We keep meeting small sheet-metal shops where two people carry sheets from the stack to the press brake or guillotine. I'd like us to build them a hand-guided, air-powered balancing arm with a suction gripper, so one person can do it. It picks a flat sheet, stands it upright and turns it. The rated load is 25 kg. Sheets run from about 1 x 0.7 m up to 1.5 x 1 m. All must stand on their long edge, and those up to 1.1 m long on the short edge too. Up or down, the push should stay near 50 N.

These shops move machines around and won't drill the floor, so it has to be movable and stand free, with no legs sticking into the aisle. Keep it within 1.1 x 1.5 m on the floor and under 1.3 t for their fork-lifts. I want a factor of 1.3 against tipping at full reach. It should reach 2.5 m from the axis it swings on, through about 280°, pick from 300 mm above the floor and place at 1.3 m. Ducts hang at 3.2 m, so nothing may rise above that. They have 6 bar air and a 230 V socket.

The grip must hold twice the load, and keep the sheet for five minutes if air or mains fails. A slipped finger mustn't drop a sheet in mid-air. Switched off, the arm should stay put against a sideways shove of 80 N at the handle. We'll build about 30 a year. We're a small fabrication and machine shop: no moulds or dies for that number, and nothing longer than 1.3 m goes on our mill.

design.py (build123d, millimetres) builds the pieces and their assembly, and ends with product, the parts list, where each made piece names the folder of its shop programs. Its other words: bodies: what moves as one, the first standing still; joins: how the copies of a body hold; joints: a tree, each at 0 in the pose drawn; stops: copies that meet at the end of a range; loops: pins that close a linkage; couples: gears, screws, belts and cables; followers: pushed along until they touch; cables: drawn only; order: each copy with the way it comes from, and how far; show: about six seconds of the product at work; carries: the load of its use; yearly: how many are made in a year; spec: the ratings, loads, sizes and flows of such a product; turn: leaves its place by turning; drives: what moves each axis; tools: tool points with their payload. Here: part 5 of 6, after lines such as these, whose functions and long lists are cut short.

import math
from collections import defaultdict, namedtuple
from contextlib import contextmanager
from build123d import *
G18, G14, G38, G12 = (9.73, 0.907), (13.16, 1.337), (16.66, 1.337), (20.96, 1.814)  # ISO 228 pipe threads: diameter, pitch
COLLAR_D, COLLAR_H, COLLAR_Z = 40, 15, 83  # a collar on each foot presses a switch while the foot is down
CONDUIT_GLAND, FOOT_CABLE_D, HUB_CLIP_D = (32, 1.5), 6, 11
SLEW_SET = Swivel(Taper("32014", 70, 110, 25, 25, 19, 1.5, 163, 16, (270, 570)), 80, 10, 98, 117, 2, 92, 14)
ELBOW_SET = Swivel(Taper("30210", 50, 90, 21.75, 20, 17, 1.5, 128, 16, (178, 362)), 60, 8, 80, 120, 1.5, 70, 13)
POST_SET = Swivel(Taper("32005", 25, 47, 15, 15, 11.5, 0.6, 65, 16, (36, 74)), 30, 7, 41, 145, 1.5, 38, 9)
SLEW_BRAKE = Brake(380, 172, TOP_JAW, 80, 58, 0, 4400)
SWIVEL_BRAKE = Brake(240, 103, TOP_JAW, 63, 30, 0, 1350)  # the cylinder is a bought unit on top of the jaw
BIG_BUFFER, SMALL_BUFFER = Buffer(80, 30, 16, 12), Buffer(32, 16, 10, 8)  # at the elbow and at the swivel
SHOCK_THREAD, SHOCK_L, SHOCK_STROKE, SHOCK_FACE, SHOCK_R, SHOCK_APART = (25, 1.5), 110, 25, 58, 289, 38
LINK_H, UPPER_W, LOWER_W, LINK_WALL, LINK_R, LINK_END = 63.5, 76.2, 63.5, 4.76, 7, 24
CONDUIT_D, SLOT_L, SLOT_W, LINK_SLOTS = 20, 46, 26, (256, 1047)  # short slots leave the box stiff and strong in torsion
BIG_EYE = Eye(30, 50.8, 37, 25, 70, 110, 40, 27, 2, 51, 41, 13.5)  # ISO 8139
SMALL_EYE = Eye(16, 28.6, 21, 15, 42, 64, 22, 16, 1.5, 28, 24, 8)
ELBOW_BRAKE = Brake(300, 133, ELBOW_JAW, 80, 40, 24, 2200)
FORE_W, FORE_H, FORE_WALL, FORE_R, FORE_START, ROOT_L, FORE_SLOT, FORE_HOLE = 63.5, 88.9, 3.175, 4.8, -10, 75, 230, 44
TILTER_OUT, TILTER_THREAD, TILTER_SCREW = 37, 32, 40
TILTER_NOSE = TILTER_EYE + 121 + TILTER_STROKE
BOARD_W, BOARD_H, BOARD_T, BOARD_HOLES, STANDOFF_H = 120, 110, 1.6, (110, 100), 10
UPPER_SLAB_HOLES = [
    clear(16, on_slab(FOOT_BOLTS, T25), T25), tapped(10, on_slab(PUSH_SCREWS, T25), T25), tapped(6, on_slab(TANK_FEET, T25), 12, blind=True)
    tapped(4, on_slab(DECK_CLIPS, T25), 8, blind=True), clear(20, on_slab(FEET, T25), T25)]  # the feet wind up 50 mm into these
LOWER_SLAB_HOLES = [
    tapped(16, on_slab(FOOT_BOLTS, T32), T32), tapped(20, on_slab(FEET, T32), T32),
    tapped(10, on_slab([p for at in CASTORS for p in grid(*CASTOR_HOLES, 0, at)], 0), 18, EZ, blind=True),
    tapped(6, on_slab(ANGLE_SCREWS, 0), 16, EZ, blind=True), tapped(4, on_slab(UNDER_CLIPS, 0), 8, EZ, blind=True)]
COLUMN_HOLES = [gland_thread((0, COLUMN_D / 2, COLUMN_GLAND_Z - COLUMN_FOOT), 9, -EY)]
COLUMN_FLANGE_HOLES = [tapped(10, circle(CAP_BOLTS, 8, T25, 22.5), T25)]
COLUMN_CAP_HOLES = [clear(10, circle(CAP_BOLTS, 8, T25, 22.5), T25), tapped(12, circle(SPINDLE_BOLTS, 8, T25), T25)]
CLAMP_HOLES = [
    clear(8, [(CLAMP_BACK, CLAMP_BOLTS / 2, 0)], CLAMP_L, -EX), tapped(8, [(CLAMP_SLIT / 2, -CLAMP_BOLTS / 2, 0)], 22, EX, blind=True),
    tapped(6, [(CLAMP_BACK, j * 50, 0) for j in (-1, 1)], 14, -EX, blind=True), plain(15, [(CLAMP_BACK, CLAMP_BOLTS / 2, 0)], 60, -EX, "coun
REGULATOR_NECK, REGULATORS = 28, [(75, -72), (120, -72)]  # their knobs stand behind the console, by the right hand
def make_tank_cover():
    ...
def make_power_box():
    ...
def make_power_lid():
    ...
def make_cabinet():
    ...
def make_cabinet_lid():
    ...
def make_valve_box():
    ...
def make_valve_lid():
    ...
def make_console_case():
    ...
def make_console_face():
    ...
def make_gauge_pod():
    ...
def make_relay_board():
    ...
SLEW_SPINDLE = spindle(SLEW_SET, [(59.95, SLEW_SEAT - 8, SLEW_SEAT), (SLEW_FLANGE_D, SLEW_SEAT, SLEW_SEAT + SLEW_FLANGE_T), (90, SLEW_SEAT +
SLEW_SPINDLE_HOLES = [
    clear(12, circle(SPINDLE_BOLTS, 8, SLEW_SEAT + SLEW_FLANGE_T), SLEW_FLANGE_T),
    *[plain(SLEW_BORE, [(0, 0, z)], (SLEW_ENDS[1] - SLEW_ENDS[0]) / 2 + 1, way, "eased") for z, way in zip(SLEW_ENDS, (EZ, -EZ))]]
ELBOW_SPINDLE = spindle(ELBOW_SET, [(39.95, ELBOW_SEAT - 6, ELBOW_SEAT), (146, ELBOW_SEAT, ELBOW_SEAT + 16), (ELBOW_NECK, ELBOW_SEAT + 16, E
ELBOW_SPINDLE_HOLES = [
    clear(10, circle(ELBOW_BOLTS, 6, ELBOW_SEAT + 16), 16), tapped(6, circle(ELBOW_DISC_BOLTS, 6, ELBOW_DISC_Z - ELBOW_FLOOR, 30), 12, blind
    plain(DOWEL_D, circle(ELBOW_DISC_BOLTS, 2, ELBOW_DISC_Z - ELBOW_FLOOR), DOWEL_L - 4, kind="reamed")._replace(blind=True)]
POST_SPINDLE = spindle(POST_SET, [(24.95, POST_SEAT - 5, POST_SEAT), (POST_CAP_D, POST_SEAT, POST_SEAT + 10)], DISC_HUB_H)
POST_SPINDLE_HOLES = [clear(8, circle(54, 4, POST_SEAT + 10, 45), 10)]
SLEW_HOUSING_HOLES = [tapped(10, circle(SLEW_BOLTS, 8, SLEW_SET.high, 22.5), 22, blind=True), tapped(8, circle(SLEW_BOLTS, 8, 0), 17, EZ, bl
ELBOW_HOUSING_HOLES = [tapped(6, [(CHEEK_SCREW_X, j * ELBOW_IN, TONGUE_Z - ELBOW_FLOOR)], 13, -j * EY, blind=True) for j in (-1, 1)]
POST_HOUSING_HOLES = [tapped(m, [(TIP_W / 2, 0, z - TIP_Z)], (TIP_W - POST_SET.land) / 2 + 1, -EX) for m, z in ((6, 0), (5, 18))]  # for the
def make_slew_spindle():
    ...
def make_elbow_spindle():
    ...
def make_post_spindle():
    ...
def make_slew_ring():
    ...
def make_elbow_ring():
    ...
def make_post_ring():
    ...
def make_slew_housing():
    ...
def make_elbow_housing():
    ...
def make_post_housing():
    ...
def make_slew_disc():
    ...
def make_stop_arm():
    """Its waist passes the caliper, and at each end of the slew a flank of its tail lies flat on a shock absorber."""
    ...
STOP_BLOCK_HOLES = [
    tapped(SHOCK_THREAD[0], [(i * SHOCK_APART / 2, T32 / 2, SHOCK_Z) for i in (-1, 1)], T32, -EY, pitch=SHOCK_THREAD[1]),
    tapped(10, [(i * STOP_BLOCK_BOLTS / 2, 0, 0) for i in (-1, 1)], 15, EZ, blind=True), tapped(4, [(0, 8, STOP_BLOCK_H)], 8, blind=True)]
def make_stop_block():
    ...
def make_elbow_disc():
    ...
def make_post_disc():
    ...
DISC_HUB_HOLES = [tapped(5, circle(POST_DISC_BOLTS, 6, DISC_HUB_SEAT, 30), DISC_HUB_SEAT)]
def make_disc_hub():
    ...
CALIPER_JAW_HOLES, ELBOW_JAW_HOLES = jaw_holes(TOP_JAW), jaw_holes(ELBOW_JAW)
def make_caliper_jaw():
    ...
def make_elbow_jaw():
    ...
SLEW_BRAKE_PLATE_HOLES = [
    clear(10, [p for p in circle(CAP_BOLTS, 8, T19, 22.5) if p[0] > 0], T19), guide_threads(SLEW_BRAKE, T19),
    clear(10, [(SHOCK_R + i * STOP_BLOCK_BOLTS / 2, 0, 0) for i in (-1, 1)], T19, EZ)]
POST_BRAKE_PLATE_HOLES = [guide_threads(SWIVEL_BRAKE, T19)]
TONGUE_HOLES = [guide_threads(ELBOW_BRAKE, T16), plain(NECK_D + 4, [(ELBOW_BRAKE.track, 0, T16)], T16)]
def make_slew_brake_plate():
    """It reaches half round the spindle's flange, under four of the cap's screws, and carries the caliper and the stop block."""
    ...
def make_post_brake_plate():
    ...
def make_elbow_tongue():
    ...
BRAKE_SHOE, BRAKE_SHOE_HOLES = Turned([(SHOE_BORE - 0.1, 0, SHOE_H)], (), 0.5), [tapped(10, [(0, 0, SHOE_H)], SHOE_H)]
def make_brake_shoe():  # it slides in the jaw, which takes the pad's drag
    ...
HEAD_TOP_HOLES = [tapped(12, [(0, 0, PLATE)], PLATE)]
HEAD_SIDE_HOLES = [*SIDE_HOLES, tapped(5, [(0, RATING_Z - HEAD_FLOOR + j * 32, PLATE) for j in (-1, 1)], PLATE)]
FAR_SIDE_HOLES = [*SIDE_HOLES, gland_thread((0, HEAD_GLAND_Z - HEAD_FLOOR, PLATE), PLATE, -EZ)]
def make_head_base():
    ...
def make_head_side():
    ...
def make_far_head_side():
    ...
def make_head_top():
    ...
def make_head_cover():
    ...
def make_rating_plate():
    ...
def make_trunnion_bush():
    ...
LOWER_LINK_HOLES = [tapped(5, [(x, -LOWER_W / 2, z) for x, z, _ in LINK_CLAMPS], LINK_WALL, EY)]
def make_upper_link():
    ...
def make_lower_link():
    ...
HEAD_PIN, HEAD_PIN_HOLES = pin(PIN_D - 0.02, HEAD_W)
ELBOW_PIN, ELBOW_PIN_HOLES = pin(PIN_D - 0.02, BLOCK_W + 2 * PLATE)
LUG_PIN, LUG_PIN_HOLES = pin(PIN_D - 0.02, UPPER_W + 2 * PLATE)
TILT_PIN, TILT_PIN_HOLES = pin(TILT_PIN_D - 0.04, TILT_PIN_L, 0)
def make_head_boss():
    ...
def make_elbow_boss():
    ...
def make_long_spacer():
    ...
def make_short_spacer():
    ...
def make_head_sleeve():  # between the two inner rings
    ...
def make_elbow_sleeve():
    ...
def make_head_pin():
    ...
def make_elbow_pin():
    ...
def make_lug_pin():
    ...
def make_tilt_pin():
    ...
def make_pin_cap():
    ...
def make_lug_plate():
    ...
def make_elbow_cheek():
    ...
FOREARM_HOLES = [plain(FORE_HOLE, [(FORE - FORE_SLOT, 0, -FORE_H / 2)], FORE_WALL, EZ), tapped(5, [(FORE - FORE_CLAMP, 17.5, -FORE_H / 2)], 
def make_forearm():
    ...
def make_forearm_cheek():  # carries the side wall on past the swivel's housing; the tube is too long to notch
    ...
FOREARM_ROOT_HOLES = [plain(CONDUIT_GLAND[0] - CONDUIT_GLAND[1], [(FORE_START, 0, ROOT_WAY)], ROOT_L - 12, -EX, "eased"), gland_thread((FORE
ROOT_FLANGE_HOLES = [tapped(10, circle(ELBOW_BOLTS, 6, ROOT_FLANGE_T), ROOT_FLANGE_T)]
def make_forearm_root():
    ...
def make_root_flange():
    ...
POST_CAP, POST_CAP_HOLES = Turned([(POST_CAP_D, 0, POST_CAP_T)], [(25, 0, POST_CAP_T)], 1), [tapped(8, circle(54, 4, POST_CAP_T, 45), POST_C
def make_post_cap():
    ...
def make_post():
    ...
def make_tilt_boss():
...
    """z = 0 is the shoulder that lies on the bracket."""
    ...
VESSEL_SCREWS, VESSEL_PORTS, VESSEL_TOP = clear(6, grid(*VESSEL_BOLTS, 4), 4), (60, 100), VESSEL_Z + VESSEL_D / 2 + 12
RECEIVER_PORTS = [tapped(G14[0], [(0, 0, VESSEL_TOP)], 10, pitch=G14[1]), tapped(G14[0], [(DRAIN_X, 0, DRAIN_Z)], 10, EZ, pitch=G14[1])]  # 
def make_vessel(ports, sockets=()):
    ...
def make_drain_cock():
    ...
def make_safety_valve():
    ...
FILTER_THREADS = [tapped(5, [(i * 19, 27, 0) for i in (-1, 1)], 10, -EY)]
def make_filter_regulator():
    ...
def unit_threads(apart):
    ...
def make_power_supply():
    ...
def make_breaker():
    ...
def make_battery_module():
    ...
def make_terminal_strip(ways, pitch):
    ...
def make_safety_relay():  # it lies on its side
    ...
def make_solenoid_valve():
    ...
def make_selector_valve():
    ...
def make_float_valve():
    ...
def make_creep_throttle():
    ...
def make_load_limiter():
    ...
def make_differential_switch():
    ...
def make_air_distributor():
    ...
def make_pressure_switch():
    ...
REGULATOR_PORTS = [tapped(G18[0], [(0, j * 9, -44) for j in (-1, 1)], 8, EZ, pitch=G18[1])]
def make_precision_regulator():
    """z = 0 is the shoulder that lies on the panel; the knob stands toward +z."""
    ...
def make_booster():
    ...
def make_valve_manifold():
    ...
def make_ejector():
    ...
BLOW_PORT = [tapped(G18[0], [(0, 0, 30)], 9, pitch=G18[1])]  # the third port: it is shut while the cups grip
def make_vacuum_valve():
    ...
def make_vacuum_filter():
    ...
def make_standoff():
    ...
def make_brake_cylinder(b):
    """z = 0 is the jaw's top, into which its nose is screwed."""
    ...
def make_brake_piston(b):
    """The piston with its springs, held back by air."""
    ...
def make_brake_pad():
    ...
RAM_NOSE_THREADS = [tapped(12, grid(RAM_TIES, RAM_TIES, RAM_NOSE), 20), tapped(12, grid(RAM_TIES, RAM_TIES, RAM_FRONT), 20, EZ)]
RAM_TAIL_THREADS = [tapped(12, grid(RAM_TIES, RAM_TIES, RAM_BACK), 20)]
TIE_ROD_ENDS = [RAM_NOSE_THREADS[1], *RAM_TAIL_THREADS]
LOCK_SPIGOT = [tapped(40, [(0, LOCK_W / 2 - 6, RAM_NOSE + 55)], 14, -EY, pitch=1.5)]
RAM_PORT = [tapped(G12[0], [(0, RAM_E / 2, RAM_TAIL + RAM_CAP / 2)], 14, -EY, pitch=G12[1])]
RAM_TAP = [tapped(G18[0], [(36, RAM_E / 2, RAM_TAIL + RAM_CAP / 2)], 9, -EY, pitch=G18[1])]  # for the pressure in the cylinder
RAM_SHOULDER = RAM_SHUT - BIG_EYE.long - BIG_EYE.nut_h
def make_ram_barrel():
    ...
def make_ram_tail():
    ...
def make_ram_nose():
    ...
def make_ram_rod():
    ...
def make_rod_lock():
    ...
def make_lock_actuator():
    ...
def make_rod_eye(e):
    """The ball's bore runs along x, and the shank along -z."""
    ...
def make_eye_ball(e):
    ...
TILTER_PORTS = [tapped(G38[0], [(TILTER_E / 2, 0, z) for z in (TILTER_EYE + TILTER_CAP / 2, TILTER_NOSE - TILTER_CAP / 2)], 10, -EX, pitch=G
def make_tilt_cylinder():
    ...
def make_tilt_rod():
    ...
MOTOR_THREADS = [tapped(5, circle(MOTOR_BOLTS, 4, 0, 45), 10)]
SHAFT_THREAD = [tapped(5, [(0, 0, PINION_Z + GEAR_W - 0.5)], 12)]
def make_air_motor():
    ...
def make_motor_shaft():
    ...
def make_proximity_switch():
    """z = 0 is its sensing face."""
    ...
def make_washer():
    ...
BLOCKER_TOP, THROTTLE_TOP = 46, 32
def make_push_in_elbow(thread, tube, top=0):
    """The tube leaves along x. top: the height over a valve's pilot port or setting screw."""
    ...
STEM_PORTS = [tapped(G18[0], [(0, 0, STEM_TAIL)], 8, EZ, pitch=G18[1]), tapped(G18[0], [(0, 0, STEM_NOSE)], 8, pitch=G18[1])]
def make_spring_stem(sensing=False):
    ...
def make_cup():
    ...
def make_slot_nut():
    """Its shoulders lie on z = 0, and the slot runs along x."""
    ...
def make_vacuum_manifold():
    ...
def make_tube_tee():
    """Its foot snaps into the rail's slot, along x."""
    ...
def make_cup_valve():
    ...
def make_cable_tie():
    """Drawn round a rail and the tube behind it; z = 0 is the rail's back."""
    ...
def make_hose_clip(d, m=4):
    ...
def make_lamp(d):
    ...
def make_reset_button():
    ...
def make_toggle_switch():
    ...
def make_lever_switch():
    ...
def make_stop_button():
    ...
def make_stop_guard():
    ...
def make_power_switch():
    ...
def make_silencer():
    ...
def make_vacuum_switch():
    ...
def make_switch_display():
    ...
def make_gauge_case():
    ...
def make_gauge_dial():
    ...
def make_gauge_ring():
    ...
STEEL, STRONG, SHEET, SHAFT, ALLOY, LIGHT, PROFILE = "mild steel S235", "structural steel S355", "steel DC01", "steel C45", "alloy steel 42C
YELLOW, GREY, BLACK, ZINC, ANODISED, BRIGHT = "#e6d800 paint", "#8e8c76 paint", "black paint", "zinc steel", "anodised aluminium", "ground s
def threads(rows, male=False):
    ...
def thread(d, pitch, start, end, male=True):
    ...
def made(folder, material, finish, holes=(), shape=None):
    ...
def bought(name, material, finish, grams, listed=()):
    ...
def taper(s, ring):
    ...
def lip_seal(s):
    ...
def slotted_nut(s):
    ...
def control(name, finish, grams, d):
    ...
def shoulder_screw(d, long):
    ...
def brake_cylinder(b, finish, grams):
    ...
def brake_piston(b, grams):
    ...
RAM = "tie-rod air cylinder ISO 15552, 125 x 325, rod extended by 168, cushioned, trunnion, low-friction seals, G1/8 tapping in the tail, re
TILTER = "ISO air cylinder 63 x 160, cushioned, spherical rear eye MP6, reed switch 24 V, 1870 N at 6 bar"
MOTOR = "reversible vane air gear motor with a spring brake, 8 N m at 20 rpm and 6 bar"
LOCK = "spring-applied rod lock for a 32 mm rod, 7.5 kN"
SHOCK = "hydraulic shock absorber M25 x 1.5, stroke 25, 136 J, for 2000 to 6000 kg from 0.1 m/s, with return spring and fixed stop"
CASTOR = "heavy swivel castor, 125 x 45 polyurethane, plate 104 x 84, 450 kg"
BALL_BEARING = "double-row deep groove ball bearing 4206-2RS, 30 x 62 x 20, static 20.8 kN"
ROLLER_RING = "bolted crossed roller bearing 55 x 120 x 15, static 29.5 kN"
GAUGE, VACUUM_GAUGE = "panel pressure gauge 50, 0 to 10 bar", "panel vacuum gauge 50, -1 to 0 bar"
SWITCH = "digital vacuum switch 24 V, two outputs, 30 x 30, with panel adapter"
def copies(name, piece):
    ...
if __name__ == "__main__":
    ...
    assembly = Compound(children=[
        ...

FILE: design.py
        *copies("Tank cover", make_tank_cover()),  # Tank cover
        *copies("Cabinet", make_cabinet()),  # Cabinet
        *copies("Cabinet lid", make_cabinet_lid()),  # Cabinet lid
        *copies("Console case", make_console_case()),  # Console case
        *copies("Console face", make_console_face()),  # Console face
        *copies("Gauge pod", make_gauge_pod()),  # Gauge pod
        *copies("Power box", make_power_box()),  # Power box
        *copies("Power lid", make_power_lid()),  # Power lid
        *copies("Valve box", make_valve_box()),  # Valve box
        *copies("Valve lid", make_valve_lid()),  # Valve lid
        *copies("Slew spindle", make_slew_spindle()),  # Slew spindle
        *copies("Elbow spindle", make_elbow_spindle()),  # Elbow spindle
        *copies("Post spindle", make_post_spindle()),  # Post spindle
        *copies("Slew ring", make_slew_ring()),  # Slew ring

        *copies("Elbow ring", make_elbow_ring()),  # Elbow ring
        *copies("Post ring", make_post_ring()),  # Post ring
        *copies("Disc hub", make_disc_hub()),  # Disc hub
        *copies("Head pin", make_head_pin()),  # Head pin
        *copies("Elbow pin", make_elbow_pin()),  # Elbow pin
        *copies("Lug pin", make_lug_pin()),  # Lug pin
        *copies("Tilt pin", make_tilt_pin()),  # Tilt pin
        *copies("Pin cap", make_pin_cap()),  # Pin cap
        *copies("Long spacer", make_long_spacer()),  # Long spacer
        *copies("Short spacer", make_short_spacer()),  # Short spacer
        *copies("Head sleeve", make_head_sleeve()),  # Head sleeve
        *copies("Elbow sleeve", make_elbow_sleeve()),  # Elbow sleeve
        *copies("Brake shoe", make_brake_shoe()),  # Brake shoe
        *copies("Turn stop", make_turn_stop()),  # Turn stop
        *copies("Index peg", make_index_peg()),  # Index peg
        *copies("Hub stub", make_hub_stub()),  # Hub stub
        *copies("Slew housing", make_slew_housing()),  # Slew housing
        *copies("Slew disc", make_slew_disc()),  # Slew disc
        *copies("Stop arm", make_stop_arm()),  # Stop arm
        *copies("Stop block", make_stop_block()),  # Stop block
        *copies("Elbow disc", make_elbow_disc()),  # Elbow disc
        *copies("Post disc", make_post_disc()),  # Post disc
        *copies("Caliper jaw", make_caliper_jaw()),  # Caliper jaw
        *copies("Elbow jaw", make_elbow_jaw()),  # Elbow jaw
        *copies("Hub spacer", make_hub_spacer()),  # Hub spacer
        *copies("Hub plate", make_hub_plate()),  # Hub plate
        *copies("Corner plate", make_corner_plate()),  # Corner plate
        *copies("Tee plate", make_tee_plate()),  # Tee plate
        *copies("Cross plate", make_cross_plate()),  # Cross plate
        *copies("Rating plate", make_rating_plate()),  # Rating plate
        *copies("Hub disc", make_hub_disc()),  # Hub disc
        *copies("Hub drum", make_hub_drum()),  # Hub drum
        *copies("Head side", make_head_side()),  # Head side
        *copies("Far head side", make_far_head_side()),  # Far head side
        *copies("Head top", make_head_top()),  # Head top
        *copies("Head cover", make_head_cover()),  # Head cover
        *copies("Lug plate", make_lug_plate()),  # Lug plate
        *copies("Elbow cheek", make_elbow_cheek()),  # Elbow cheek
        *copies("Post brake plate", make_post_brake_plate()),  # Post brake plate
        *copies("Forearm root", make_forearm_root()),  # Forearm root
        *copies("Root flange", make_root_flange()),  # Root flange
        *copies("Post cap", make_post_cap()),  # Post cap
        *copies("Console arm", make_console_arm()),  # Console arm
        *copies("Arm rib", make_arm_rib()),  # Arm rib
        *copies("Box hanger", make_box_hanger()),  # Box hanger
        *copies("Tilter lug", make_tilter_lug()),  # Tilter lug
        *copies("Hub lug", make_hub_lug()),  # Hub lug
        *copies("Hub lever", make_hub_lever()),  # Hub lever
        *copies("Fork plate", make_fork_plate()),  # Fork plate
        *copies("Carrier arm", make_carrier_arm()),  # Carrier arm
        *copies("Carrier cheek", make_carrier_cheek()),  # Carrier cheek
        *copies("Carrier spine", make_carrier_spine()),  # Carrier spine
        *copies("Cup bracket", make_cup_bracket()),  # Cup bracket
        *copies("Upper link", make_upper_link()),  # Upper link
        *copies("Lower link", make_lower_link()),  # Lower link
        *copies("Head boss", make_head_boss()),  # Head boss
        *copies("Elbow boss", make_elbow_boss()),  # Elbow boss
        *copies("Elbow housing", make_elbow_housing()),  # Elbow housing
        *copies("Post housing", make_post_housing()),  # Post housing
        *copies("Post", make_post()),  # Post
        *copies("Tilt boss", make_tilt_boss()),  # Tilt boss
        *copies("Slew brake plate", make_slew_brake_plate()),  # Slew brake plate
        *copies("Head base", make_head_base()),  # Head base
        *copies("Elbow tongue", make_elbow_tongue()),  # Elbow tongue
        *copies("Handle bar", make_handle_bar()),  # Handle bar
        *copies("Bow", make_bow()),  # Bow
        *copies("Forearm", make_forearm()),  # Forearm
        *copies("Forearm cheek", make_forearm_cheek()),  # Forearm cheek
        *copies("Trunnion bush", make_trunnion_bush()),  # Trunnion bush
        *copies("Turn gear", make_turn_gear()),  # Turn gear
        *copies("Turn pinion", make_turn_pinion()),  # Turn pinion
        *copies("Grip", make_grip()),  # Grip
        *copies("Long rail", make_long_rail()),  # Long rail
        *copies("Middle rail", make_middle_rail()),  # Middle rail
        *copies("End rail", make_end_rail()),  # End rail
        *copies("Short rail", make_short_rail()),  # Short rail
        *copies("Relay board", make_relay_board()),  # Relay board
        *copies("Slew bearing cup", make_taper_cup(SLEW_SET.bearing)),  # Slew bearing cup
        *copies("Slew bearing cone", make_taper_cone(SLEW_SET.bearing)),  # Slew bearing cone
        *copies("Slew seal", make_lip_seal(SLEW_SET)),  # Slew seal
        *copies("Slew nut", make_slotted_nut(SLEW_SET)),  # Slew nut
        *copies("Elbow bearing cup", make_taper_cup(ELBOW_SET.bearing)),  # Elbow bearing cup
        *copies("Elbow bearing cone", make_taper_cone(ELBOW_SET.bearing)),  # Elbow bearing cone
        *copies("Elbow seal", make_lip_seal(ELBOW_SET)),  # Elbow seal
        *copies("Elbow nut", make_slotted_nut(ELBOW_SET)),  # Elbow nut
        *copies("Post bearing cup", make_taper_cup(POST_SET.bearing)),  # Post bearing cup
        *copies("Post bearing cone", make_taper_cone(POST_SET.bearing)),  # Post bearing cone
        *copies("Post seal", make_lip_seal(POST_SET)),  # Post seal
        *copies("Post nut", make_slotted_nut(POST_SET)),  # Post nut
        *copies("Ball bearing outer ring", make_ball_outer()),  # Ball bearing outer ring
        *copies("Ball bearing inner ring", make_ball_inner()),  # Ball bearing inner ring
        *copies("Roller bearing outer ring", make_roller_outer()),  # Roller bearing outer ring
        *copies("Roller bearing inner ring", make_roller_inner()),  # Roller bearing inner ring
        *copies("Tilt bush", make_flanged_bush()),  # Tilt bush
        *copies("Key", make_key()),  # Key
        *copies("Dowel pin", make_dowel()),  # Dowel pin
        *copies("Screw plug", make_screw_plug()),  # Screw plug
        *copies("Grease nipple", make_grease_nipple()),  # Grease nipple
        *copies("Big buffer", make_buffer(BIG_BUFFER)),  # Big buffer
        *copies("Small buffer", make_buffer(SMALL_BUFFER)),  # Small buffer
        *copies("Shock absorber", make_shock_body()),  # Shock absorber
        *copies("Shock plunger", make_shock_plunger()),  # Shock plunger
        *copies("Shock nut", make_nut(SHOCK_THREAD[0], 32, 8)),  # Shock nut
        *copies("Rivet nut", make_rivet_nut()),  # Rivet nut
        *copies("Cable gland", make_cable_gland()),  # Cable gland
        *copies("Gland nut", make_nut(16, 22, 5)),  # Gland nut
        *copies("Conduit gland", make_conduit_gland()),  # Conduit gland
        *copies("Conduit gland nut", make_nut(CONDUIT_GLAND[0], 41, 7)),  # Conduit gland nut
        *copies("Conduit bush", make_conduit_bush()),  # Conduit bush
        *copies("Mains plug", make_mains_plug()),  # Mains plug
        *copies("Earth nut", make_nut(4, *NUTS[4])),  # Earth nut
        *copies("Earth stud", make_button_screw(4, 10)),  # Earth stud
        *copies("Toothed washer", make_toothed_washer()),  # Toothed washer
        *copies("Earth lug", make_earth_lug()),  # Earth lug
        *copies("Safety valve", make_safety_valve()),  # Safety valve
        *copies("Console terminals", make_terminal_strip(12, 7)),  # Console terminals
        *copies("Cabinet terminals", make_terminal_strip(10, 7)),  # Cabinet terminals
        *copies("Safety relay", make_safety_relay()),  # Safety relay
        *copies("Slot grommet", make_edge_grommet(SLOT_L, SLOT_W, LINK_WALL)),  # Slot grommet
        *copies("Forearm grommet", make_edge_grommet(FORE_HOLE, FORE_HOLE, FORE_WALL)),  # Forearm grommet
        *copies("Tube tee", make_tube_tee()),  # Tube tee
        *copies("Cup valve", make_cup_valve()),  # Cup valve
        *copies("Cable tie", make_cable_tie()),  # Cable tie
        *copies("Grommet", make_grommet()),  # Grommet
        *copies("Eye bolt", make_eye_bolt()),  # Eye bolt
        *copies("Castor fork", make_castor_fork()),  # Castor fork
        *copies("Castor wheel", make_castor_wheel()),  # Castor wheel
        *copies("Levelling foot", make_levelling_foot()),  # Levelling foot
        *copies("Foot collar", make_foot_collar()),  # Foot collar
        *copies("Foot switch", make_foot_switch()),  # Foot switch
        *copies("Receiver", make_vessel(VESSEL_PORTS, RECEIVER_PORTS)),  # Receiver
        *copies("Vacuum reservoir", make_vessel(VESSEL_PORTS[1:])),  # Vacuum reservoir
        *copies("Second reservoir", make_vessel(VESSEL_PORTS)),  # Second reservoir
        *copies("Drain elbow", make_push_in_elbow(G14[0], 6)),  # Drain elbow
        *copies("Drain cock", make_drain_cock()),  # Drain cock
        *copies("Filter regulator", make_filter_regulator()),  # Filter regulator
        *copies("Power supply", make_power_supply()),  # Power supply
        *copies("Battery module", make_battery_module()),  # Battery module
        *copies("Breaker", make_breaker()),  # Breaker
        *copies("Terminal strip", make_terminal_strip(6, 10)),  # Terminal strip
        *copies("Solenoid valve", make_solenoid_valve()),  # Solenoid valve
        *copies("Air distributor", make_air_distributor()),  # Air distributor
        *copies("Pressure switch", make_pressure_switch()),  # Pressure switch
        *copies("Precision regulator", make_precision_regulator()),  # Precision regulator
        *copies("Booster", make_booster()),  # Booster
        *copies("Load limiter", make_load_limiter()),  # Load limiter
        *copies("Float valve", make_float_valve()),  # Float valve
        *copies("Creep throttle", make_creep_throttle()),  # Creep throttle
        *copies("Differential switch", make_differential_switch()),  # Differential switch
        *copies("Selector valve", make_selector_valve()),  # Selector valve
        *copies("Valve manifold", make_valve_manifold()),  # Valve manifold
        *copies("Ejector", make_ejector()),  # Ejector
        *copies("Vacuum valve", make_vacuum_valve()),  # Vacuum valve
        *copies("Vacuum filter", make_vacuum_filter()),  # Vacuum filter
        *copies("Standoff", make_standoff()),  # Standoff
        *copies("Slew brake cylinder", make_brake_cylinder(SLEW_BRAKE)),  # Slew brake cylinder
        *copies("Slew brake piston", make_brake_piston(SLEW_BRAKE)),  # Slew brake piston
        *copies("Elbow brake cylinder", make_brake_cylinder(ELBOW_BRAKE)),  # Elbow brake cylinder
        *copies("Elbow brake piston", make_brake_piston(ELBOW_BRAKE)),  # Elbow brake piston
        *copies("Swivel brake cylinder", make_brake_cylinder(SWIVEL_BRAKE)),  # Swivel brake cylinder
        *copies("Swivel brake piston", make_brake_piston(SWIVEL_BRAKE)),  # Swivel brake piston
        *copies("Brake pad", make_brake_pad()),  # Brake pad
        *copies("Ram barrel", make_ram_barrel()),  # Ram barrel
        *copies("Ram tail", make_ram_tail()),  # Ram tail
        *copies("Ram nose", make_ram_nose()),  # Ram nose
        *copies("Ram rod", make_ram_rod()),  # Ram rod
        *copies("Rod lock", make_rod_lock()),  # Rod lock
        *copies("Lock actuator", make_lock_actuator()),  # Lock actuator
        *copies("Ram eye", make_rod_eye(BIG_EYE)),  # Ram eye
        *copies("Ram eye ball", make_eye_ball(BIG_EYE)),  # Ram eye ball
        *copies("Ram jam nut", make_nut(BIG_EYE.thread, BIG_EYE.nut_af, BIG_EYE.nut_h)),  # Ram jam nut
        *copies("Tilt eye", make_rod_eye(SMALL_EYE)),  # Tilt eye
        *copies("Tilt eye ball", make_eye_ball(SMALL_EYE)),  # Tilt eye ball
        *copies("Tilt jam nut", make_nut(SMALL_EYE.thread, SMALL_EYE.nut_af, SMALL_EYE.nut_h)),  # Tilt jam nut
        *copies("Tilt cylinder", make_tilt_cylinder()),  # Tilt cylinder
        *copies("Tilt rod", make_tilt_rod()),  # Tilt rod
        *copies("Air motor", make_air_motor()),  # Air motor
        *copies("Motor shaft", make_motor_shaft()),  # Motor shaft
        *copies("Washer", make_washer()),  # Washer
        *copies("Proximity switch", make_proximity_switch()),  # Proximity switch
        *copies("Blocking valve", make_push_in_elbow(G12[0], 12, BLOCKER_TOP)),  # Blocking valve
        *copies("Flow control", make_push_in_elbow(G38[0], 6, THROTTLE_TOP)),  # Flow control
        *copies("Blow-off throttle", make_push_in_elbow(G18[0], 6, THROTTLE_TOP)),  # Blow-off throttle
        *copies("Tap elbow", make_push_in_elbow(G18[0], 4)),  # Tap elbow
        *copies("Cup elbow", make_push_in_elbow(G18[0], 6)),  # Cup elbow
        *copies("Spring stem", make_spring_stem()),  # Spring stem
        *copies("Sensing stem", make_spring_stem(sensing=True)),  # Sensing stem
        *copies("Stem nut", make_nut(14, 19, 5)),  # Stem nut
        *copies("Cup", make_cup()),  # Cup
        *copies("Slot nut", make_slot_nut()),  # Slot nut
        *copies("Vacuum manifold", make_vacuum_manifold()),  # Vacuum manifold
        *copies("Hose clip", make_hose_clip(HUB_CLIP_D)),  # Hose clip
        *copies("Conduit clip", make_hose_clip(CONDUIT_D)),  # Conduit clip
        *copies("Conduit clamp", make_hose_clip(CONDUIT_D, 5)),  # Conduit clamp
        *copies("Cable clip", make_hose_clip(FOOT_CABLE_D)),  # Cable clip
        *copies("Green lamp", make_lamp(16)),  # Green lamp
        *copies("Red lamp", make_lamp(22)),  # Red lamp
        *copies("Reset button", make_reset_button()),  # Reset button
        *copies("Toggle switch", make_toggle_switch()),  # Toggle switch
        *copies("Grip toggle", make_toggle_switch()),  # Grip toggle
        *copies("Lever switch", make_lever_switch()),  # Lever switch
        *copies("Stop button", make_stop_button()),  # Stop button
        *copies("Power switch", make_power_switch()),  # Power switch
        *copies("Silencer", make_silencer()),  # Silencer
        *copies("Panel nut M12", make_nut(12, 15, 3)),  # Panel nut M12
        *copies("Panel nut M16", make_nut(16, 19, 3)),  # Panel nut M16
        *copies("Panel nut M22", make_nut(22, 26, 3)),  # Panel nut M22
        *copies("Panel nut M28", make_nut(28, 32, 4)),  # Panel nut M28
        *copies("Stop guard", make_stop_guard()),  # Stop guard
        *copies("Vacuum switch", make_vacuum_switch()),  # Vacuum switch
        *copies("Switch display", make_switch_display()),  # Switch display
        *copies("Gauge case", make_gauge_case()),  # Gauge case
        *copies("Gauge dial", make_gauge_dial()),  # Gauge dial
        *copies("Vacuum gauge case", make_gauge_case()),  # Vacuum gauge case
        *copies("Vacuum gauge dial", make_gauge_dial()),  # Vacuum gauge dial
        *copies("Gauge ring", make_gauge_ring()),  # Gauge ring
        *copies("Thin nut M20", make_nut(20, *NUTS[20])),  # Thin nut M20
        *copies("Nut M8", make_nut(8, *NUTS[8])),  # Nut M8
        *copies("Nut M12", make_nut(12, *NUTS[12])),  # Nut M12
        *copies("Lock nut M12", make_lock_nut(12)),  # Lock nut M12
        *copies("Shoulder screw 10x16", make_shoulder_screw(10, 16)),  # Shoulder screw 10x16
        *copies("Shoulder screw 16x30", make_shoulder_screw(16, 30)),  # Shoulder screw 16x30
        *copies("Shoulder screw 16x40", make_shoulder_screw(16, 40)),  # Shoulder screw 16x40
        *copies("Shoulder screw 16x70", make_shoulder_screw(16, 70)),  # Shoulder screw 16x70
        *copies("Shoulder screw 16x90", make_shoulder_screw(16, 90)),  # Shoulder screw 16x90
        *copies("Set screw M5x6", make_set_screw(5, 6)),  # Set screw M5x6
        *copies("Button screw M3x6", make_button_screw(3, 6)),  # Button screw M3x6
        *copies("Button screw M4x8", make_button_screw(4, 8)),  # Button screw M4x8
        *copies("Button screw M4x12", make_button_screw(4, 12)),  # Button screw M4x12
        *copies("Button screw M5x8", make_button_screw(5, 8)),  # Button screw M5x8
        *copies("Button screw M5x10", make_button_screw(5, 10)),  # Button screw M5x10
        *copies("Button screw M5x12", make_button_screw(5, 12)),  # Button screw M5x12
        *copies("Button screw M5x16", make_button_screw(5, 16)),  # Button screw M5x16
        *copies("Button screw M6x12", make_button_screw(6, 12)),  # Button screw M6x12
        *copies("Cap screw M5x12", make_cap_screw(5, 12)),  # Cap screw M5x12
        *copies("Cap screw M5x14", make_cap_screw(5, 14)),  # Cap screw M5x14
        *copies("Cap screw M5x16", make_cap_screw(5, 16)),  # Cap screw M5x16
        *copies("Cap screw M5x18", make_cap_screw(5, 18)),  # Cap screw M5x18
        *copies("Cap screw M5x30", make_cap_screw(5, 30)),  # Cap screw M5x30
        *copies("Cap screw M6x12", make_cap_screw(6, 12)),  # Cap screw M6x12
        *copies("Cap screw M6x20", make_cap_screw(6, 20)),  # Cap screw M6x20
        *copies("Cap screw M6x25", make_cap_screw(6, 25)),  # Cap screw M6x25
        *copies("Cap screw M6x30", make_cap_screw(6, 30)),  # Cap screw M6x30
        *copies("Cap screw M8x25", make_cap_screw(8, 25)),  # Cap screw M8x25
        *copies("Cap screw M8x35", make_cap_screw(8, 35)),  # Cap screw M8x35
        *copies("Cap screw M8x60", make_cap_screw(8, 60)),  # Cap screw M8x60
        *copies("Cap screw M10x25", make_cap_screw(10, 25)),  # Cap screw M10x25
        *copies("Cap screw M10x30", make_cap_screw(10, 30)),  # Cap screw M10x30
        *copies("Cap screw M10x40", make_cap_screw(10, 40)),  # Cap screw M10x40
        *copies("Cap screw M10x45", make_cap_screw(10, 45)),  # Cap screw M10x45
        *copies("Cap screw M10x65", make_cap_screw(10, 65)),  # Cap screw M10x65
        *copies("Cap screw M12x30", make_cap_screw(12, 30)),  # Cap screw M12x30
        *copies("Cap screw M12x50", make_cap_screw(12, 50)),  # Cap screw M12x50
        *copies("Cap screw M16x100", make_cap_screw(16, 100)),  # Cap screw M16x100
        *copies("Countersunk screw M5x16", make_countersunk_screw(5, 16)),  # Countersunk screw M5x16
        *copies("Countersunk screw M6x16", make_countersunk_screw(6, 16)),  # Countersunk screw M6x16
        *copies("Countersunk screw M6x60", make_countersunk_screw(6, 60)),  # Countersunk screw M6x60
        *copies("Hexagon bolt M10x20", make_hexagon_bolt(10, 20)),  # Hexagon bolt M10x20
    ])

product = {
    "name": "Pneumatic balancing manipulator with a vacuum sheet frame",
    "yearly": 30,
    "pieces": {
        "Deck": made("deck", STEEL, YELLOW),
        "Column": made("column", STEEL, YELLOW, COLUMN_HOLES),
        "Column foot": made("column_foot", STEEL, YELLOW),
        "Gusset": made("gusset", STEEL, YELLOW),
        "Column flange": made("column_flange", STEEL, YELLOW, COLUMN_FLANGE_HOLES),
        "Column cap": made("column_cap", STEEL, YELLOW, COLUMN_CAP_HOLES),
        "Filter bracket": made("filter_bracket", STEEL, YELLOW),
        "Push handle": made("push_handle", STEEL, YELLOW),
        "Push foot": made("push_foot", STEEL, YELLOW),
        "Upper slab": made("upper_slab", STEEL, BLACK, UPPER_SLAB_HOLES),
        "Lower slab": made("lower_slab", STEEL, BLACK, LOWER_SLAB_HOLES),
        "Switch bracket": made("switch_bracket", STEEL, BLACK),
        "Column clamp": made("column_clamp", LIGHT, YELLOW, CLAMP_HOLES),
        "Tank tray": made("tank_tray", SHEET, YELLOW),
        "Tank cover": made("tank_cover", SHEET, YELLOW),
        "Cabinet": made("cabinet", SHEET, YELLOW),
        "Cabinet lid": made("cabinet_lid", SHEET, YELLOW),
        "Console case": made("console_case", SHEET, YELLOW),
        "Console face": made("console_face", SHEET, YELLOW),
        "Gauge pod": made("gauge_pod", SHEET, YELLOW),
        "Power box": made("power_box", SHEET, GREY),
        "Power lid": made("power_lid", SHEET, GREY),
        "Valve box": made("valve_box", SHEET, GREY),
        "Valve lid": made("valve_lid", SHEET, GREY),
        "Slew spindle": made("slew_spindle", ALLOY, ZINC, SLEW_SPINDLE_HOLES, SLEW_SPINDLE),
        "Elbow spindle": made("elbow_spindle", ALLOY, ZINC, ELBOW_SPINDLE_HOLES, ELBOW_SPINDLE),
        "Post spindle": made("post_spindle", ALLOY, ZINC, POST_SPINDLE_HOLES, POST_SPINDLE),
        "Slew ring": made("slew_ring", SHAFT, ZINC),
        "Elbow ring": made("elbow_ring", SHAFT, ZINC),
        "Post ring": made("post_ring", SHAFT, ZINC),
        "Disc hub": made("disc_hub", SHAFT, ZINC, DISC_HUB_HOLES),
        "Head pin": made("head_pin", SHAFT, ZINC, HEAD_PIN_HOLES),
        "Elbow pin": made("elbow_pin", SHAFT, ZINC, ELBOW_PIN_HOLES),
        "Lug pin": made("lug_pin", SHAFT, ZINC, LUG_PIN_HOLES),
        "Tilt pin": made("tilt_pin", SHAFT, ZINC, TILT_PIN_HOLES),
        "Pin cap": made("pin_cap", SHAFT, ZINC),
        "Long spacer": made("long_spacer", SHAFT, ZINC),
        "Short spacer": made("short_spacer", SHAFT, ZINC),
        "Head sleeve": made("head_sleeve", LIGHT, ANODISED),
        "Elbow sleeve": made("elbow_sleeve", LIGHT, ANODISED),
        "Brake shoe": made("brake_shoe", SHAFT, ZINC, BRAKE_SHOE_HOLES),
        "Turn stop": made("turn_stop", SHAFT, ZINC, TURN_STOP_HOLES),
        "Index peg": made("index_peg", SHAFT, ZINC, INDEX_PEG_HOLES),
        "Hub stub": made("hub_stub", SHAFT, ZINC),
        "Slew housing": made("slew_housing", STRONG, ZINC, SLEW_HOUSING_HOLES),
        "Slew disc": made("slew_disc", STRONG, ZINC),
        "Stop arm": made("stop_arm", STRONG, ZINC),
        "Stop block": made("stop_block", STRONG, ZINC, STOP_BLOCK_HOLES),
        "Elbow disc": made("elbow_disc", STRONG, ZINC),
        "Post disc": made("post_disc", STRONG, ZINC),
        "Caliper jaw": made("caliper_jaw", LIGHT, ANODISED, CALIPER_JAW_HOLES),
        "Elbow jaw": made("elbow_jaw", LIGHT, ANODISED, ELBOW_JAW_HOLES),
        "Hub spacer": made("hub_spacer", LIGHT, ANODISED),
        "Hub plate": made("hub_plate", LIGHT, ANODISED, HUB_PLATE_HOLES),
        "Corner plate": made("corner_plate", LIGHT, ANODISED),
        "Tee plate": made("tee_plate", LIGHT, ANODISED),
        "Cross plate": made("cross_plate", LIGHT, ANODISED),
        "Rating plate": made("rating_plate", LIGHT, ANODISED),
        "Hub disc": made("hub_disc", LIGHT, ANODISED, HUB_DISC_HOLES),
        "Hub drum": made("hub_drum", LIGHT, "#5f7f9c anodised aluminium", HUB_DRUM_HOLES),
        "Head side": made("head_side", STEEL, YELLOW, HEAD_SIDE_HOLES),
        "Far head side": made("far_head_side", STEEL, YELLOW, FAR_SIDE_HOLES),
        "Head top": made("head_top", STEEL, YELLOW, HEAD_TOP_HOLES),
        "Head cover": made("head_cover", STEEL, YELLOW),
        "Lug plate": made("lug_plate", STEEL, YELLOW),
        "Elbow cheek": made("elbow_cheek", STEEL, YELLOW),
        "Post brake plate": made("post_brake_plate", STEEL, YELLOW, POST_BRAKE_PLATE_HOLES),
        "Forearm root": made("forearm_root", STEEL, YELLOW, FOREARM_ROOT_HOLES),
        "Root flange": made("root_flange", STEEL, YELLOW, ROOT_FLANGE_HOLES),
        "Post cap": made("post_cap", STEEL, YELLOW, POST_CAP_HOLES),
        "Console arm": made("console_arm", STEEL, YELLOW),
        "Arm rib": made("arm_rib", STEEL, YELLOW),
        "Box hanger": made("box_hanger", STEEL, YELLOW, HANGER_HOLES),
        "Tilter lug": made("tilter_lug", STEEL, YELLOW),
        "Hub lug": made("hub_lug", STEEL, YELLOW),
        "Hub lever": made("hub_lever", STEEL, YELLOW),
        "Fork plate": made("fork_plate", STEEL, YELLOW, FORK_PLATE_HOLES),
        "Carrier arm": made("carrier_arm", STEEL, YELLOW),
        "Carrier cheek": made("carrier_cheek", STEEL, YELLOW),
        "Carrier spine": made("carrier_spine", STEEL, YELLOW, SPINE_HOLES),
        "Cup bracket": made("cup_bracket", STEEL, YELLOW),
        "Upper link": made("upper_link", STRONG, YELLOW),
        "Lower link": made("lower_link", STRONG, YELLOW, LOWER_LINK_HOLES),
        "Head boss": made("head_boss", STRONG, YELLOW),
        "Elbow boss": made("elbow_boss", STRONG, YELLOW),
        "Elbow housing": made("elbow_housing", STRONG, YELLOW, ELBOW_HOUSING_HOLES),
        "Post housing": made("post_housing", STRONG, YELLOW, POST_HOUSING_HOLES),
        "Post": made("post", STRONG, YELLOW),
        "Tilt boss": made("tilt_boss", STRONG, YELLOW),
        "Slew brake plate": made("slew_brake_plate", STRONG, ZINC, SLEW_BRAKE_PLATE_HOLES),
        "Head base": made("head_base", STRONG, YELLOW),
        "Elbow tongue": made("elbow_tongue", STRONG, YELLOW, TONGUE_HOLES),
        "Handle bar": made("handle_bar", STRONG, YELLOW),
        "Bow": made("bow", STEEL, YELLOW),
        "Forearm": made("forearm", STRONG, BLACK, FOREARM_HOLES),
        "Forearm cheek": made("forearm_cheek", STRONG, BLACK),
        "Trunnion bush": made("trunnion_bush", "phosphor bronze", "nickel"),
        "Turn gear": made("turn_gear", ALLOY, "blackened steel", GEAR_HOLES),
        "Turn pinion": made("turn_pinion", ALLOY, "blackened steel"),
        "Grip": made("grip", PROFILE, ANODISED, GRIP_HOLES),
        "Long rail": made("long_rail", PROFILE, ANODISED),
        "Middle rail": made("middle_rail", PROFILE, ANODISED),
        "End rail": made("end_rail", PROFILE, ANODISED),
        "Short rail": made("short_rail", PROFILE, ANODISED),
        "Relay board": made("relay_board", "FR4", "green"),
        "Slew bearing cup": taper(SLEW_SET, 0),
        "Slew bearing cone": taper(SLEW_SET, 1),
        "Slew seal": lip_seal(SLEW_SET),
        "Slew nut": slotted_nut(SLEW_SET),
        "Elbow bearing cup": taper(ELBOW_SET, 0),
        "Elbow bearing cone": taper(ELBOW_SET, 1),
        "Elbow seal": lip_seal(ELBOW_SET),
        "Elbow nut": slotted_nut(ELBOW_SET),
        "Post bearing cup": taper(POST_SET, 0),
        "Post bearing cone": taper(POST_SET, 1),
        "Post seal": lip_seal(POST_SET),
        "Post nut": slotted_nut(POST_SET),
        "Ball bearing outer ring": bought(BALL_BEARING, "bearing steel 100Cr6", BRIGHT, 135),
        "Ball bearing inner ring": bought(BALL_BEARING, "bearing steel 100Cr6", BRIGHT, 125),
        "Roller bearing outer ring": bought(ROLLER_RING, "bearing steel 100Cr6", BRIGHT, 631),
        "Roller bearing inner ring": bought(ROLLER_RING, "bearing steel 100Cr6", BRIGHT, 369, threads(RING_THREADS)),
        "Tilt bush": bought("flanged composite bush 20 x 23 x 21.5, flange 30", "mild steel strip with sintered bronze and PTFE lining", "tin-plated steel", 20),
        "Key": bought("parallel key DIN 6885 A 8 x 7 x 28", "steel C45", BRIGHT, 12),
        "Dowel pin": {"bought": "ISO2338 8x16"},

        "Screw plug": bought("screw plug DIN908 M20x1.5, hexagon socket 10", "steel", ZINC, 43, thread(20, 1.5, 0, -14)),
        "Grease nipple": bought("cone grease nipple DIN 71412 A, M6", "steel", ZINC, 3, thread(6, 1, 0, -5.5)),
        "Big buffer": bought("polyurethane spring ring 80 x 16 x 30, 80 Shore A", "TPU", "black rubber", 172),
        "Small buffer": bought("polyurethane spring ring 32 x 10 x 16, 80 Shore A", "TPU", "black rubber", 14),
        "Shock absorber": bought(SHOCK, "steel", "blackened steel", 270, thread(*SHOCK_THREAD, 0, -SHOCK_L)),
        "Shock plunger": bought(SHOCK, "hardened steel", "chrome", 35),
        "Shock nut": bought("thin nut M25 x 1.5", "steel", ZINC, 25, thread(*SHOCK_THREAD, 0, 8, False)),
        "Rivet nut": bought("steel rivet nut M4 with a flat head, as set in 1.9 sheet", "steel", ZINC, 1.4, thread(4, 0.7, -4.2, -8.7, False)),
        "Cable gland": bought("cable gland M16 x 1.5 with strain relief, for cords of 4.5 to 10 mm", "PA6", "black plastic", 7, thread(16, 1.5, 0, -8)),
        "Gland nut": bought("gland lock nut M16 x 1.5", "PA6", "black plastic", 2, thread(16, 1.5, 0, 5, False)),
        "Conduit gland": bought("cable gland M32 x 1.5 with strain relief, cable 11 to 21 mm, nylon", "PA6", "black plastic", 32, thread(*CONDUIT_GLAND, 0, -GLAND_TAIL)),
        "Conduit gland nut": bought("gland lock nut M32 x 1.5", "PA6", "black plastic", 5.5, thread(*CONDUIT_GLAND, 0, 7, False)),
        "Conduit bush": bought("nylon cable bush with a collar, hole 25, bore 22", "PA6", "black plastic", 3.5),
        "Mains plug": bought("moulded mains plug with earth, 230 V 10 A", "PVC", "black plastic", 45),
        "Earth nut": {"bought": "ISO4032 M4"},
        "Earth stud": {"bought": "ISO7380 M4x10"},
        "Toothed washer": bought("toothed lock washer for M4, 4.3 x 8 x 0.5", "spring steel", ZINC, 0.14),
        "Earth lug": bought("crimped ring lug for M4", "copper", "tin-plated steel", 1.3),
        "Safety valve": bought("safety relief valve G1/4, 8 bar", "brass", "brass", 60, thread(*G14, 0, -9)),
        "Console terminals": bought("terminal block, 2 x 12 ways, 24 V 6 A", "PA6", "grey plastic", 130, threads(unit_threads(30))),
        "Cabinet terminals": bought("terminal block, 2 x 10 ways, 24 V 6 A", "PA6", "grey plastic", 100, threads(unit_threads(30))),
        "Safety relay": bought("two-channel safety relay 24 V 2 W, monitored reset, force-guided contacts 6 A", "PA6", "#f2c21a plastic", 190, threads(unit_threads(100))),
        "Slot grommet": bought("edge grommet for a 46 x 26 slot", "rubber EPDM", "black rubber", 3),
        "Forearm grommet": bought("rubber grommet, hole 44, bore 41, panel 3", "rubber EPDM", "black rubber", 3),
        "Tube tee": bought("push-in tee for 6 mm tube with a snap foot for slot 8", "PA6", "black plastic", 7),
        "Cup valve": bought("push-in shut-off valve for 6 mm vacuum tube, with a snap foot for slot 8", "PA6", "#2a7fd0 plastic", 10),
        "Cable tie": bought("black nylon cable tie, 4.8 wide, closed round a 30 mm rail", "PA6", "black plastic", 1.45),
        "Grommet": bought("rubber grommet, hole 30, bore 24, panel 2", "rubber EPDM", "black rubber", 4),
        "Eye bolt": bought("eye bolt DIN580 M12, 340 kg", "steel", ZINC, 163, thread(12, 1.75, 0, -20.5)),
        "Castor fork": bought(CASTOR, "steel", ZINC, 1600),
        "Castor wheel": bought(CASTOR, "polyurethane on cast iron", "grey plastic", 1500),
        "Levelling foot": bought("levelling foot M20 x 150, plate 80, 20 kN", "steel", ZINC, 900, thread(20, 2.5, 44, FOOT_TOP)),
        "Foot collar": bought("threaded clamping collar M20, 40 x 15", "steel", "blackened steel", 105, thread(20, 2.5, 0, COLLAR_H, False)),
        "Foot switch": bought("sealed roller-plunger limit switch, neck M12 x 1, 1 NO, 24 V 3 A, two cable glands", "zinc", BLACK, 110, thread(12, 1, 0, 18)),
        "Receiver": bought("air receiver 5 l, 10 bar, on saddles, with check valve and a G1/4 drain port underneath", "steel", "grey paint", 3600, threads(RECEIVER_PORTS)),
        "Vacuum reservoir": bought("vacuum reservoir 5 l", "steel", "grey paint", 3400),
        "Second reservoir": bought("vacuum reservoir 5 l with two ports", "steel", "grey paint", 3400),
        "Drain elbow": bought("push-in elbow G1/4 for 6 mm tube", "brass", "nickel", 16, thread(*G14, 0, -7)),
        "Drain cock": bought("bulkhead ball valve M12 x 1 for 6 mm tube, 15 bar", "brass", "nickel", 60, thread(12, 1, 0, -12)),
        "Filter regulator": bought("filter-regulator G1/2, 40 um, lockable knob, with shut-off", "aluminium", "#a9a27a plastic", 700, threads(FILTER_THREADS)),
        "Power supply": bought("enclosed power supply 230 V to 24 V, 2.5 A", "aluminium", "aluminium", 230, threads(unit_threads(56))),
        "Battery module": bought("uninterruptible supply 24 V 2.5 A with 0.8 Ah lead battery, charger, fuse, enable input, deep-discharge cut-off and dry mains-fail contact", "PC", "grey plastic", 1000, threads(unit_threads(70))),
        "Breaker": bought("two-pole circuit breaker 230 V 2 A on its rail", "PA6", "white plastic", 220, threads(unit_threads(50))),
        "Terminal strip": bought("terminal strip, 6 ways with earth, 230 V 10 A", "PA6", "grey plastic", 90, threads(unit_threads(30))),
        "Solenoid valve": bought("3/2 solenoid air valve G1/4, 24 V 3 W", "aluminium", "aluminium", 260, threads(unit_threads(26))),
        "Air distributor": bought("air distributor, push-in, one inlet and seven outlets", "aluminium", "aluminium", 220, threads(unit_threads(56))),
        "Pressure switch": bought("adjustable pressure switch 1 to 10 bar, changeover contact 24 V 2 A", "aluminium", "aluminium", 170, threads(unit_threads(30))),
        "Precision regulator": bought("precision air regulator G1/8, 0.1 to 8 bar, panel neck M28 x 1", "aluminium", "#b9bcc0 paint", 140, thread(REGULATOR_NECK, 1, 0, 12) + threads(REGULATOR_PORTS)),
        "Booster": bought("volume booster G3/8, 1:1, with full-flow relief", "aluminium", "#b9bcc0 paint", 640, threads(unit_threads(46))),
        "Load limiter": bought("relieving air regulator G1/8 with free return flow, set and sealed at 5.1 bar", "aluminium", "#b9bcc0 paint", 110, threads(unit_threads(24))),
        "Float valve": bought("2/2 solenoid air valve G1/2, normally shut, tight both ways, external pilot air, 24 V 3 W", "aluminium", "aluminium", 340, threads(unit_threads(50))),
        "Creep throttle": bought("two-way needle throttle G1/4 with lock nut, set to 0.8 l/s a bar", "aluminium", "aluminium", 95, threads(unit_threads(22))),
        "Differential switch": bought("differential pressure switch 24 V 1 W, -1 to 1 bar, proof to 10 bar on either side, two window contacts 1 A", "aluminium", "aluminium", 260, threads(unit_threads(40))),
        "Selector valve": bought("direct-acting 3/2 solenoid air valve G1/8 with universal ports, 0 to 8 bar on each, 24 V 2 W", "aluminium", "aluminium", 130, threads(unit_threads(22))),
        "Valve manifold": bought("manifold of two 5/3 closed-centre and two 5/2 spring-return solenoid air valves, spare outlets plugged, 24 V 1 W each", "aluminium", "aluminium", 620, threads(unit_threads(70))),
        "Ejector": bought("vacuum ejector with pneumatic air-saving control, check valve and silencer, -85 kPa, 100 l/min", "aluminium", "black plastic", 190, threads(unit_threads(40))),
        "Vacuum valve": bought("bistable 3/2 impulse solenoid spool valve G1/8, direct-acting, -0.95 to 8 bar on each port, two coils 24 V 2 W", "aluminium", "aluminium", 180, threads(unit_threads(40) + BLOW_PORT)),
        "Vacuum filter": bought("vacuum filter G1/4, 30 um", "PC", "grey plastic", 150, threads(unit_threads(30))),
        "Standoff": bought("hexagon standoff M3 x 10, tapped through", "brass", "nickel", 2, thread(3, 0.5, 0, STANDOFF_H, False)),
        "Slew brake cylinder": brake_cylinder(SLEW_BRAKE, "#b9bcc0 paint", 600),
        "Slew brake piston": brake_piston(SLEW_BRAKE, 750),
        "Elbow brake cylinder": brake_cylinder(ELBOW_BRAKE, "#e4dfc4 paint", 480),
        "Elbow brake piston": brake_piston(ELBOW_BRAKE, 420),
        "Swivel brake cylinder": brake_cylinder(SWIVEL_BRAKE, "#b9bcc0 paint", 240),
        "Swivel brake piston": brake_piston(SWIVEL_BRAKE, 220),
        "Brake pad": bought("moulded friction pad 33.5 x 5, friction 0.4 on steel", "phenolic laminate", "#4a3c30 plastic", 8),
        "Ram barrel": bought(RAM, "aluminium", ANODISED, 6000, threads(TIE_ROD_ENDS, male=True)),
        "Ram tail": bought(RAM, "aluminium", BLACK, 1900, threads(RAM_PORT + RAM_TAP + RAM_TAIL_THREADS)),
        "Ram nose": bought(RAM, "aluminium", BLACK, 1900, threads(RAM_NOSE_THREADS)),
        "Ram rod": bought(RAM, "chromed steel C45", "chrome", 5600, thread(BIG_EYE.thread, BIG_EYE.pitch, RAM_SHOULDER, RAM_SHOULDER + 54)),
        "Rod lock": bought(LOCK, "aluminium", BLACK, 2900, threads(LOCK_SPIGOT)),
        "Lock actuator": bought(LOCK, "aluminium", "#77817f paint", 1700, threads(LOCK_SPIGOT, male=True)),
        "Ram eye": bought("female rod end M27 x 2, bore 30, ISO 8139", "steel", ZINC, 900, thread(BIG_EYE.thread, BIG_EYE.pitch, -BIG_EYE.long, BIG_EYE.deep + 1 - BIG_EYE.long, False)),
        "Ram eye ball": bought("female rod end M27 x 2, bore 30, ISO 8139", "bearing steel 100Cr6", "chrome", 280),
        "Ram jam nut": bought("thin nut M27 x 2", "steel", ZINC, 93, thread(BIG_EYE.thread, BIG_EYE.pitch, 0, BIG_EYE.nut_h, False)),
        "Tilt eye": bought("female rod end M16 x 1.5, bore 16, ISO 8139", "steel", ZINC, 160, thread(SMALL_EYE.thread, SMALL_EYE.pitch, -SMALL_EYE.long, SMALL_EYE.deep + 1 - SMALL_EYE.long, False)),
        "Tilt eye ball": bought("female rod end M16 x 1.5, bore 16, ISO 8139", "bearing steel 100Cr6", "chrome", 53),
        "Tilt jam nut": bought("thin nut M16 x 1.5", "steel", ZINC, 17, thread(SMALL_EYE.thread, SMALL_EYE.pitch, 0, SMALL_EYE.nut_h, False)),
        "Tilt cylinder": bought(TILTER, "aluminium", ANODISED, 2250, threads(TILTER_PORTS)),
        "Tilt rod": bought(TILTER, "chromed steel C45", "chrome", 820, thread(SMALL_EYE.thread, SMALL_EYE.pitch, TILTER_NOSE + TILTER_OUT, TILTER_NOSE + TILTER_OUT + TILTER_THREAD)),
        "Air motor": bought(MOTOR, "steel", BLACK, 1300, threads(MOTOR_THREADS)),
        "Motor shaft": bought(MOTOR, "steel", BRIGHT, 95, threads(SHAFT_THREAD)),
        "Washer": bought("shaft end washer 5.3 x 20 x 2", "steel", ZINC, 4),
        "Proximity switch": bought("inductive proximity switch M12 x 1, 4 mm range, 24 V PNP", "brass", "nickel", 25, thread(12, 1, 0, -SENSOR_L)),
        "Blocking valve": bought("pilot-operated blocking fitting G1/2, full bore, for 12 mm tube", "brass", "black plastic", 90, thread(*G12, 0, -7)),
        "Flow control": bought("one-way flow control elbow G3/8 for 6 mm tube, meter-out", "brass", "black plastic", 35, thread(*G38, 0, -7)),
        "Blow-off throttle": bought("one-way flow control elbow G1/8 for 6 mm tube, meter-in", "brass", "black plastic", 18, thread(*G18, 0, -7)),
        "Tap elbow": bought("push-in elbow G1/8 for 4 mm tube", "brass", "nickel", 10, thread(*G18, 0, -7)),
        "Cup elbow": bought("push-in elbow G1/8 for 6 mm tube", "brass", "nickel", 12, thread(*G18, 0, -7)),
        "Spring stem": bought("spring-loaded cup stem M14 x 1, 20 mm stroke, 2 to 5 N, G1/8", "steel", "nickel", 75, thread(14, 1, 0, -20) + threads(STEM_PORTS)),
        "Sensing stem": bought("spring-loaded cup stem M14 x 1, 20 mm stroke, 2 to 5 N, G1/8, with a reed switch 24 V that is closed from 3 mm on", "steel", "nickel", 82, thread(14, 1, 0, -20) + threads(STEM_PORTS)),
        "Stem nut": bought("thin nut M14 x 1", "steel", ZINC, 7, thread(14, 1, 0, 5, False)),
        "Cup": bought("vacuum suction cup 50 mm, ribbed for oily sheet, NBR, on a G1/8 fitting, 118 N at -60 kPa", "rubber NBR", "#f0481c rubber", 20, thread(*G18, 0, -7.5)),
        "Slot nut": bought("T-slot nut for 30 mm profile, slot 8, M6", "steel", ZINC, 7, thread(6, 1, 1.2, -4.6, False)),
        "Vacuum manifold": bought("vacuum distributor, push-in, one 8 mm to two 6 mm", "aluminium", "black plastic", 70),
        "Hose clip": bought("nylon P-clip for 11 mm", "PA6", "black plastic", 2),
        "Conduit clip": bought("nylon P-clip for 20 mm", "PA6", "black plastic", 3),
        "Conduit clamp": bought("rubber-lined steel hose clamp for 20 mm, with a foot for M5", "steel, lined with rubber EPDM", "black rubber", 10),
        "Cable clip": bought("nylon P-clip for 6 mm", "PA6", "black plastic", 1),
        "Green lamp": control("signal lamp 16 mm, green, 24 V", "#2fae5a plastic", 12, 16),
        "Red lamp": control("signal lamp with buzzer 22 mm, red, 24 V", "#7c1420 plastic", 20, 22),
        "Reset button": control("push button 16 mm, 1 NO, 24 V 2 A", "chrome", 14, 16),
        "Toggle switch": control("toggle switch 12 mm, 24 V 3 A", "chrome", 16, 12),
        "Grip toggle": control("changeover toggle switch 12 mm, spring return, 24 V 3 A", "chrome", 16, 12),
        "Lever switch": control("finger lever switch, spring return, 12 mm panel neck, 24 V 2 A", "#5c6260 plastic", 35, 12),
        "Stop button": control("emergency stop button 22 mm, 40 mm head, twist release, 2 NC", "#8e1422 plastic", 45, 22),
        "Power switch": control("lit two-pole rocker switch 16 mm, 24 V 6 A", "#7c1420 plastic", 12, 16),
        "Silencer": control("bulkhead exhaust silencer M12", "black plastic", 10, 12),
        "Panel nut M12": bought("panel nut M12 x 1", "brass", "nickel", 2, thread(12, 1, 0, 3, False)),
        "Panel nut M16": bought("panel nut M16 x 1", "brass", "nickel", 3, thread(16, 1, 0, 3, False)),
        "Panel nut M22": bought("panel nut M22 x 1", "brass", "nickel", 4, thread(22, 1, 0, 3, False)),
        "Panel nut M28": bought("panel nut M28 x 1", "brass", "nickel", 8, thread(28, 1, 0, 4, False)),
        "Stop guard": bought("guard for a 22 mm stop button", "PA6", "#f2c21a plastic", 25),
        "Vacuum switch": bought(SWITCH, "PA6", "#c9c6bd plastic", 40),
        "Switch display": bought(SWITCH, "PC", "#e81c48 plastic", 3),
        "Gauge case": bought(GAUGE, "steel", BLACK, 70, thread(42, 1, 0, -26)),
        "Gauge dial": bought(GAUGE, "aluminium", "white paint", 10),
        "Vacuum gauge case": bought(VACUUM_GAUGE, "steel", BLACK, 70, thread(42, 1, 0, -26)),
        "Vacuum gauge dial": bought(VACUUM_GAUGE, "aluminium", "white paint", 10),
        "Gauge ring": bought("gauge clamping ring M42 x 1", "PA6", "black plastic", 6, thread(42, 1, 0, 7, False)),
        "Thin nut M20": {"bought": "ISO4035 M20"},
        "Nut M8": {"bought": "ISO4032 M8"},
        "Nut M12": {"bought": "ISO4032 M12"},
        "Lock nut M12": {"bought": "ISO7040 M12"},
        "Shoulder screw 10x16": shoulder_screw(10, 16),
        "Shoulder screw 16x30": shoulder_screw(16, 30),
        "Shoulder screw 16x40": shoulder_screw(16, 40),
        "Shoulder screw 16x70": shoulder_screw(16, 70),
        "Shoulder screw 16x90": shoulder_screw(16, 90),
        "Set screw M5x6": {"bought": "ISO4026 M5x6"},
        "Button screw M3x6": {"bought": "ISO7380 M3x6"},
        "Button screw M4x8": {"bought": "ISO7380 M4x8"},
        "Button screw M4x12": {"bought": "ISO7380 M4x12"},
        "Button screw M5x8": {"bought": "ISO7380 M5x8"},
        "Button screw M5x10": {"bought": "ISO7380 M5x10"},
        "Button screw M5x12": {"bought": "ISO7380 M5x12"},
        "Button screw M5x16": {"bought": "ISO7380 M5x16"},
        "Button screw M6x12": {"bought": "ISO7380 M6x12"},
        "Cap screw M5x12": {"bought": "ISO4762 M5x12"},
        "Cap screw M5x14": {"bought": "ISO4762 M5x14"},
        "Cap screw M5x16": {"bought": "ISO4762 M5x16"},
        "Cap screw M5x18": {"bought": "ISO4762 M5x18"},
        "Cap screw M5x30": {"bought": "ISO4762 M5x30"},
        "Cap screw M6x12": {"bought": "ISO4762 M6x12"},
        "Cap screw M6x20": {"bought": "ISO4762 M6x20"},
        "Cap screw M6x25": {"bought": "ISO4762 M6x25"},
        "Cap screw M6x30": {"bought": "ISO4762 M6x30"},
        "Cap screw M8x25": {"bought": "ISO4762 M8x25"},
        "Cap screw M8x35": {"bought": "ISO4762 M8x35"},
        "Cap screw M8x60": {"bought": "ISO4762 M8x60"},
        "Cap screw M10x25": {"bought": "ISO4762 M10x25"},
        "Cap screw M10x30": {"bought": "ISO4762 M10x30"},
        "Cap screw M10x40": {"bought": "ISO4762 M10x40"},
        "Cap screw M10x45": {"bought": "ISO4762 M10x45"},
        "Cap screw M10x65": {"bought": "ISO4762 M10x65"},
        "Cap screw M12x30": {"bought": "ISO4762 M12x30"},
        "Cap screw M12x50": {"bought": "ISO4762 M12x50"},
        "Cap screw M16x100": {"bought": "ISO4762 M16x100"},
        "Countersunk screw M5x16": {"bought": "ISO10642 M5x16"},
        "Countersunk screw M6x16": {"bought": "ISO10642 M6x16"},
        "Countersunk screw M6x60": {"bought": "ISO10642 M6x60"},
        "Hexagon bolt M10x20": {"bought": "ISO4017 M10x20"},
    },
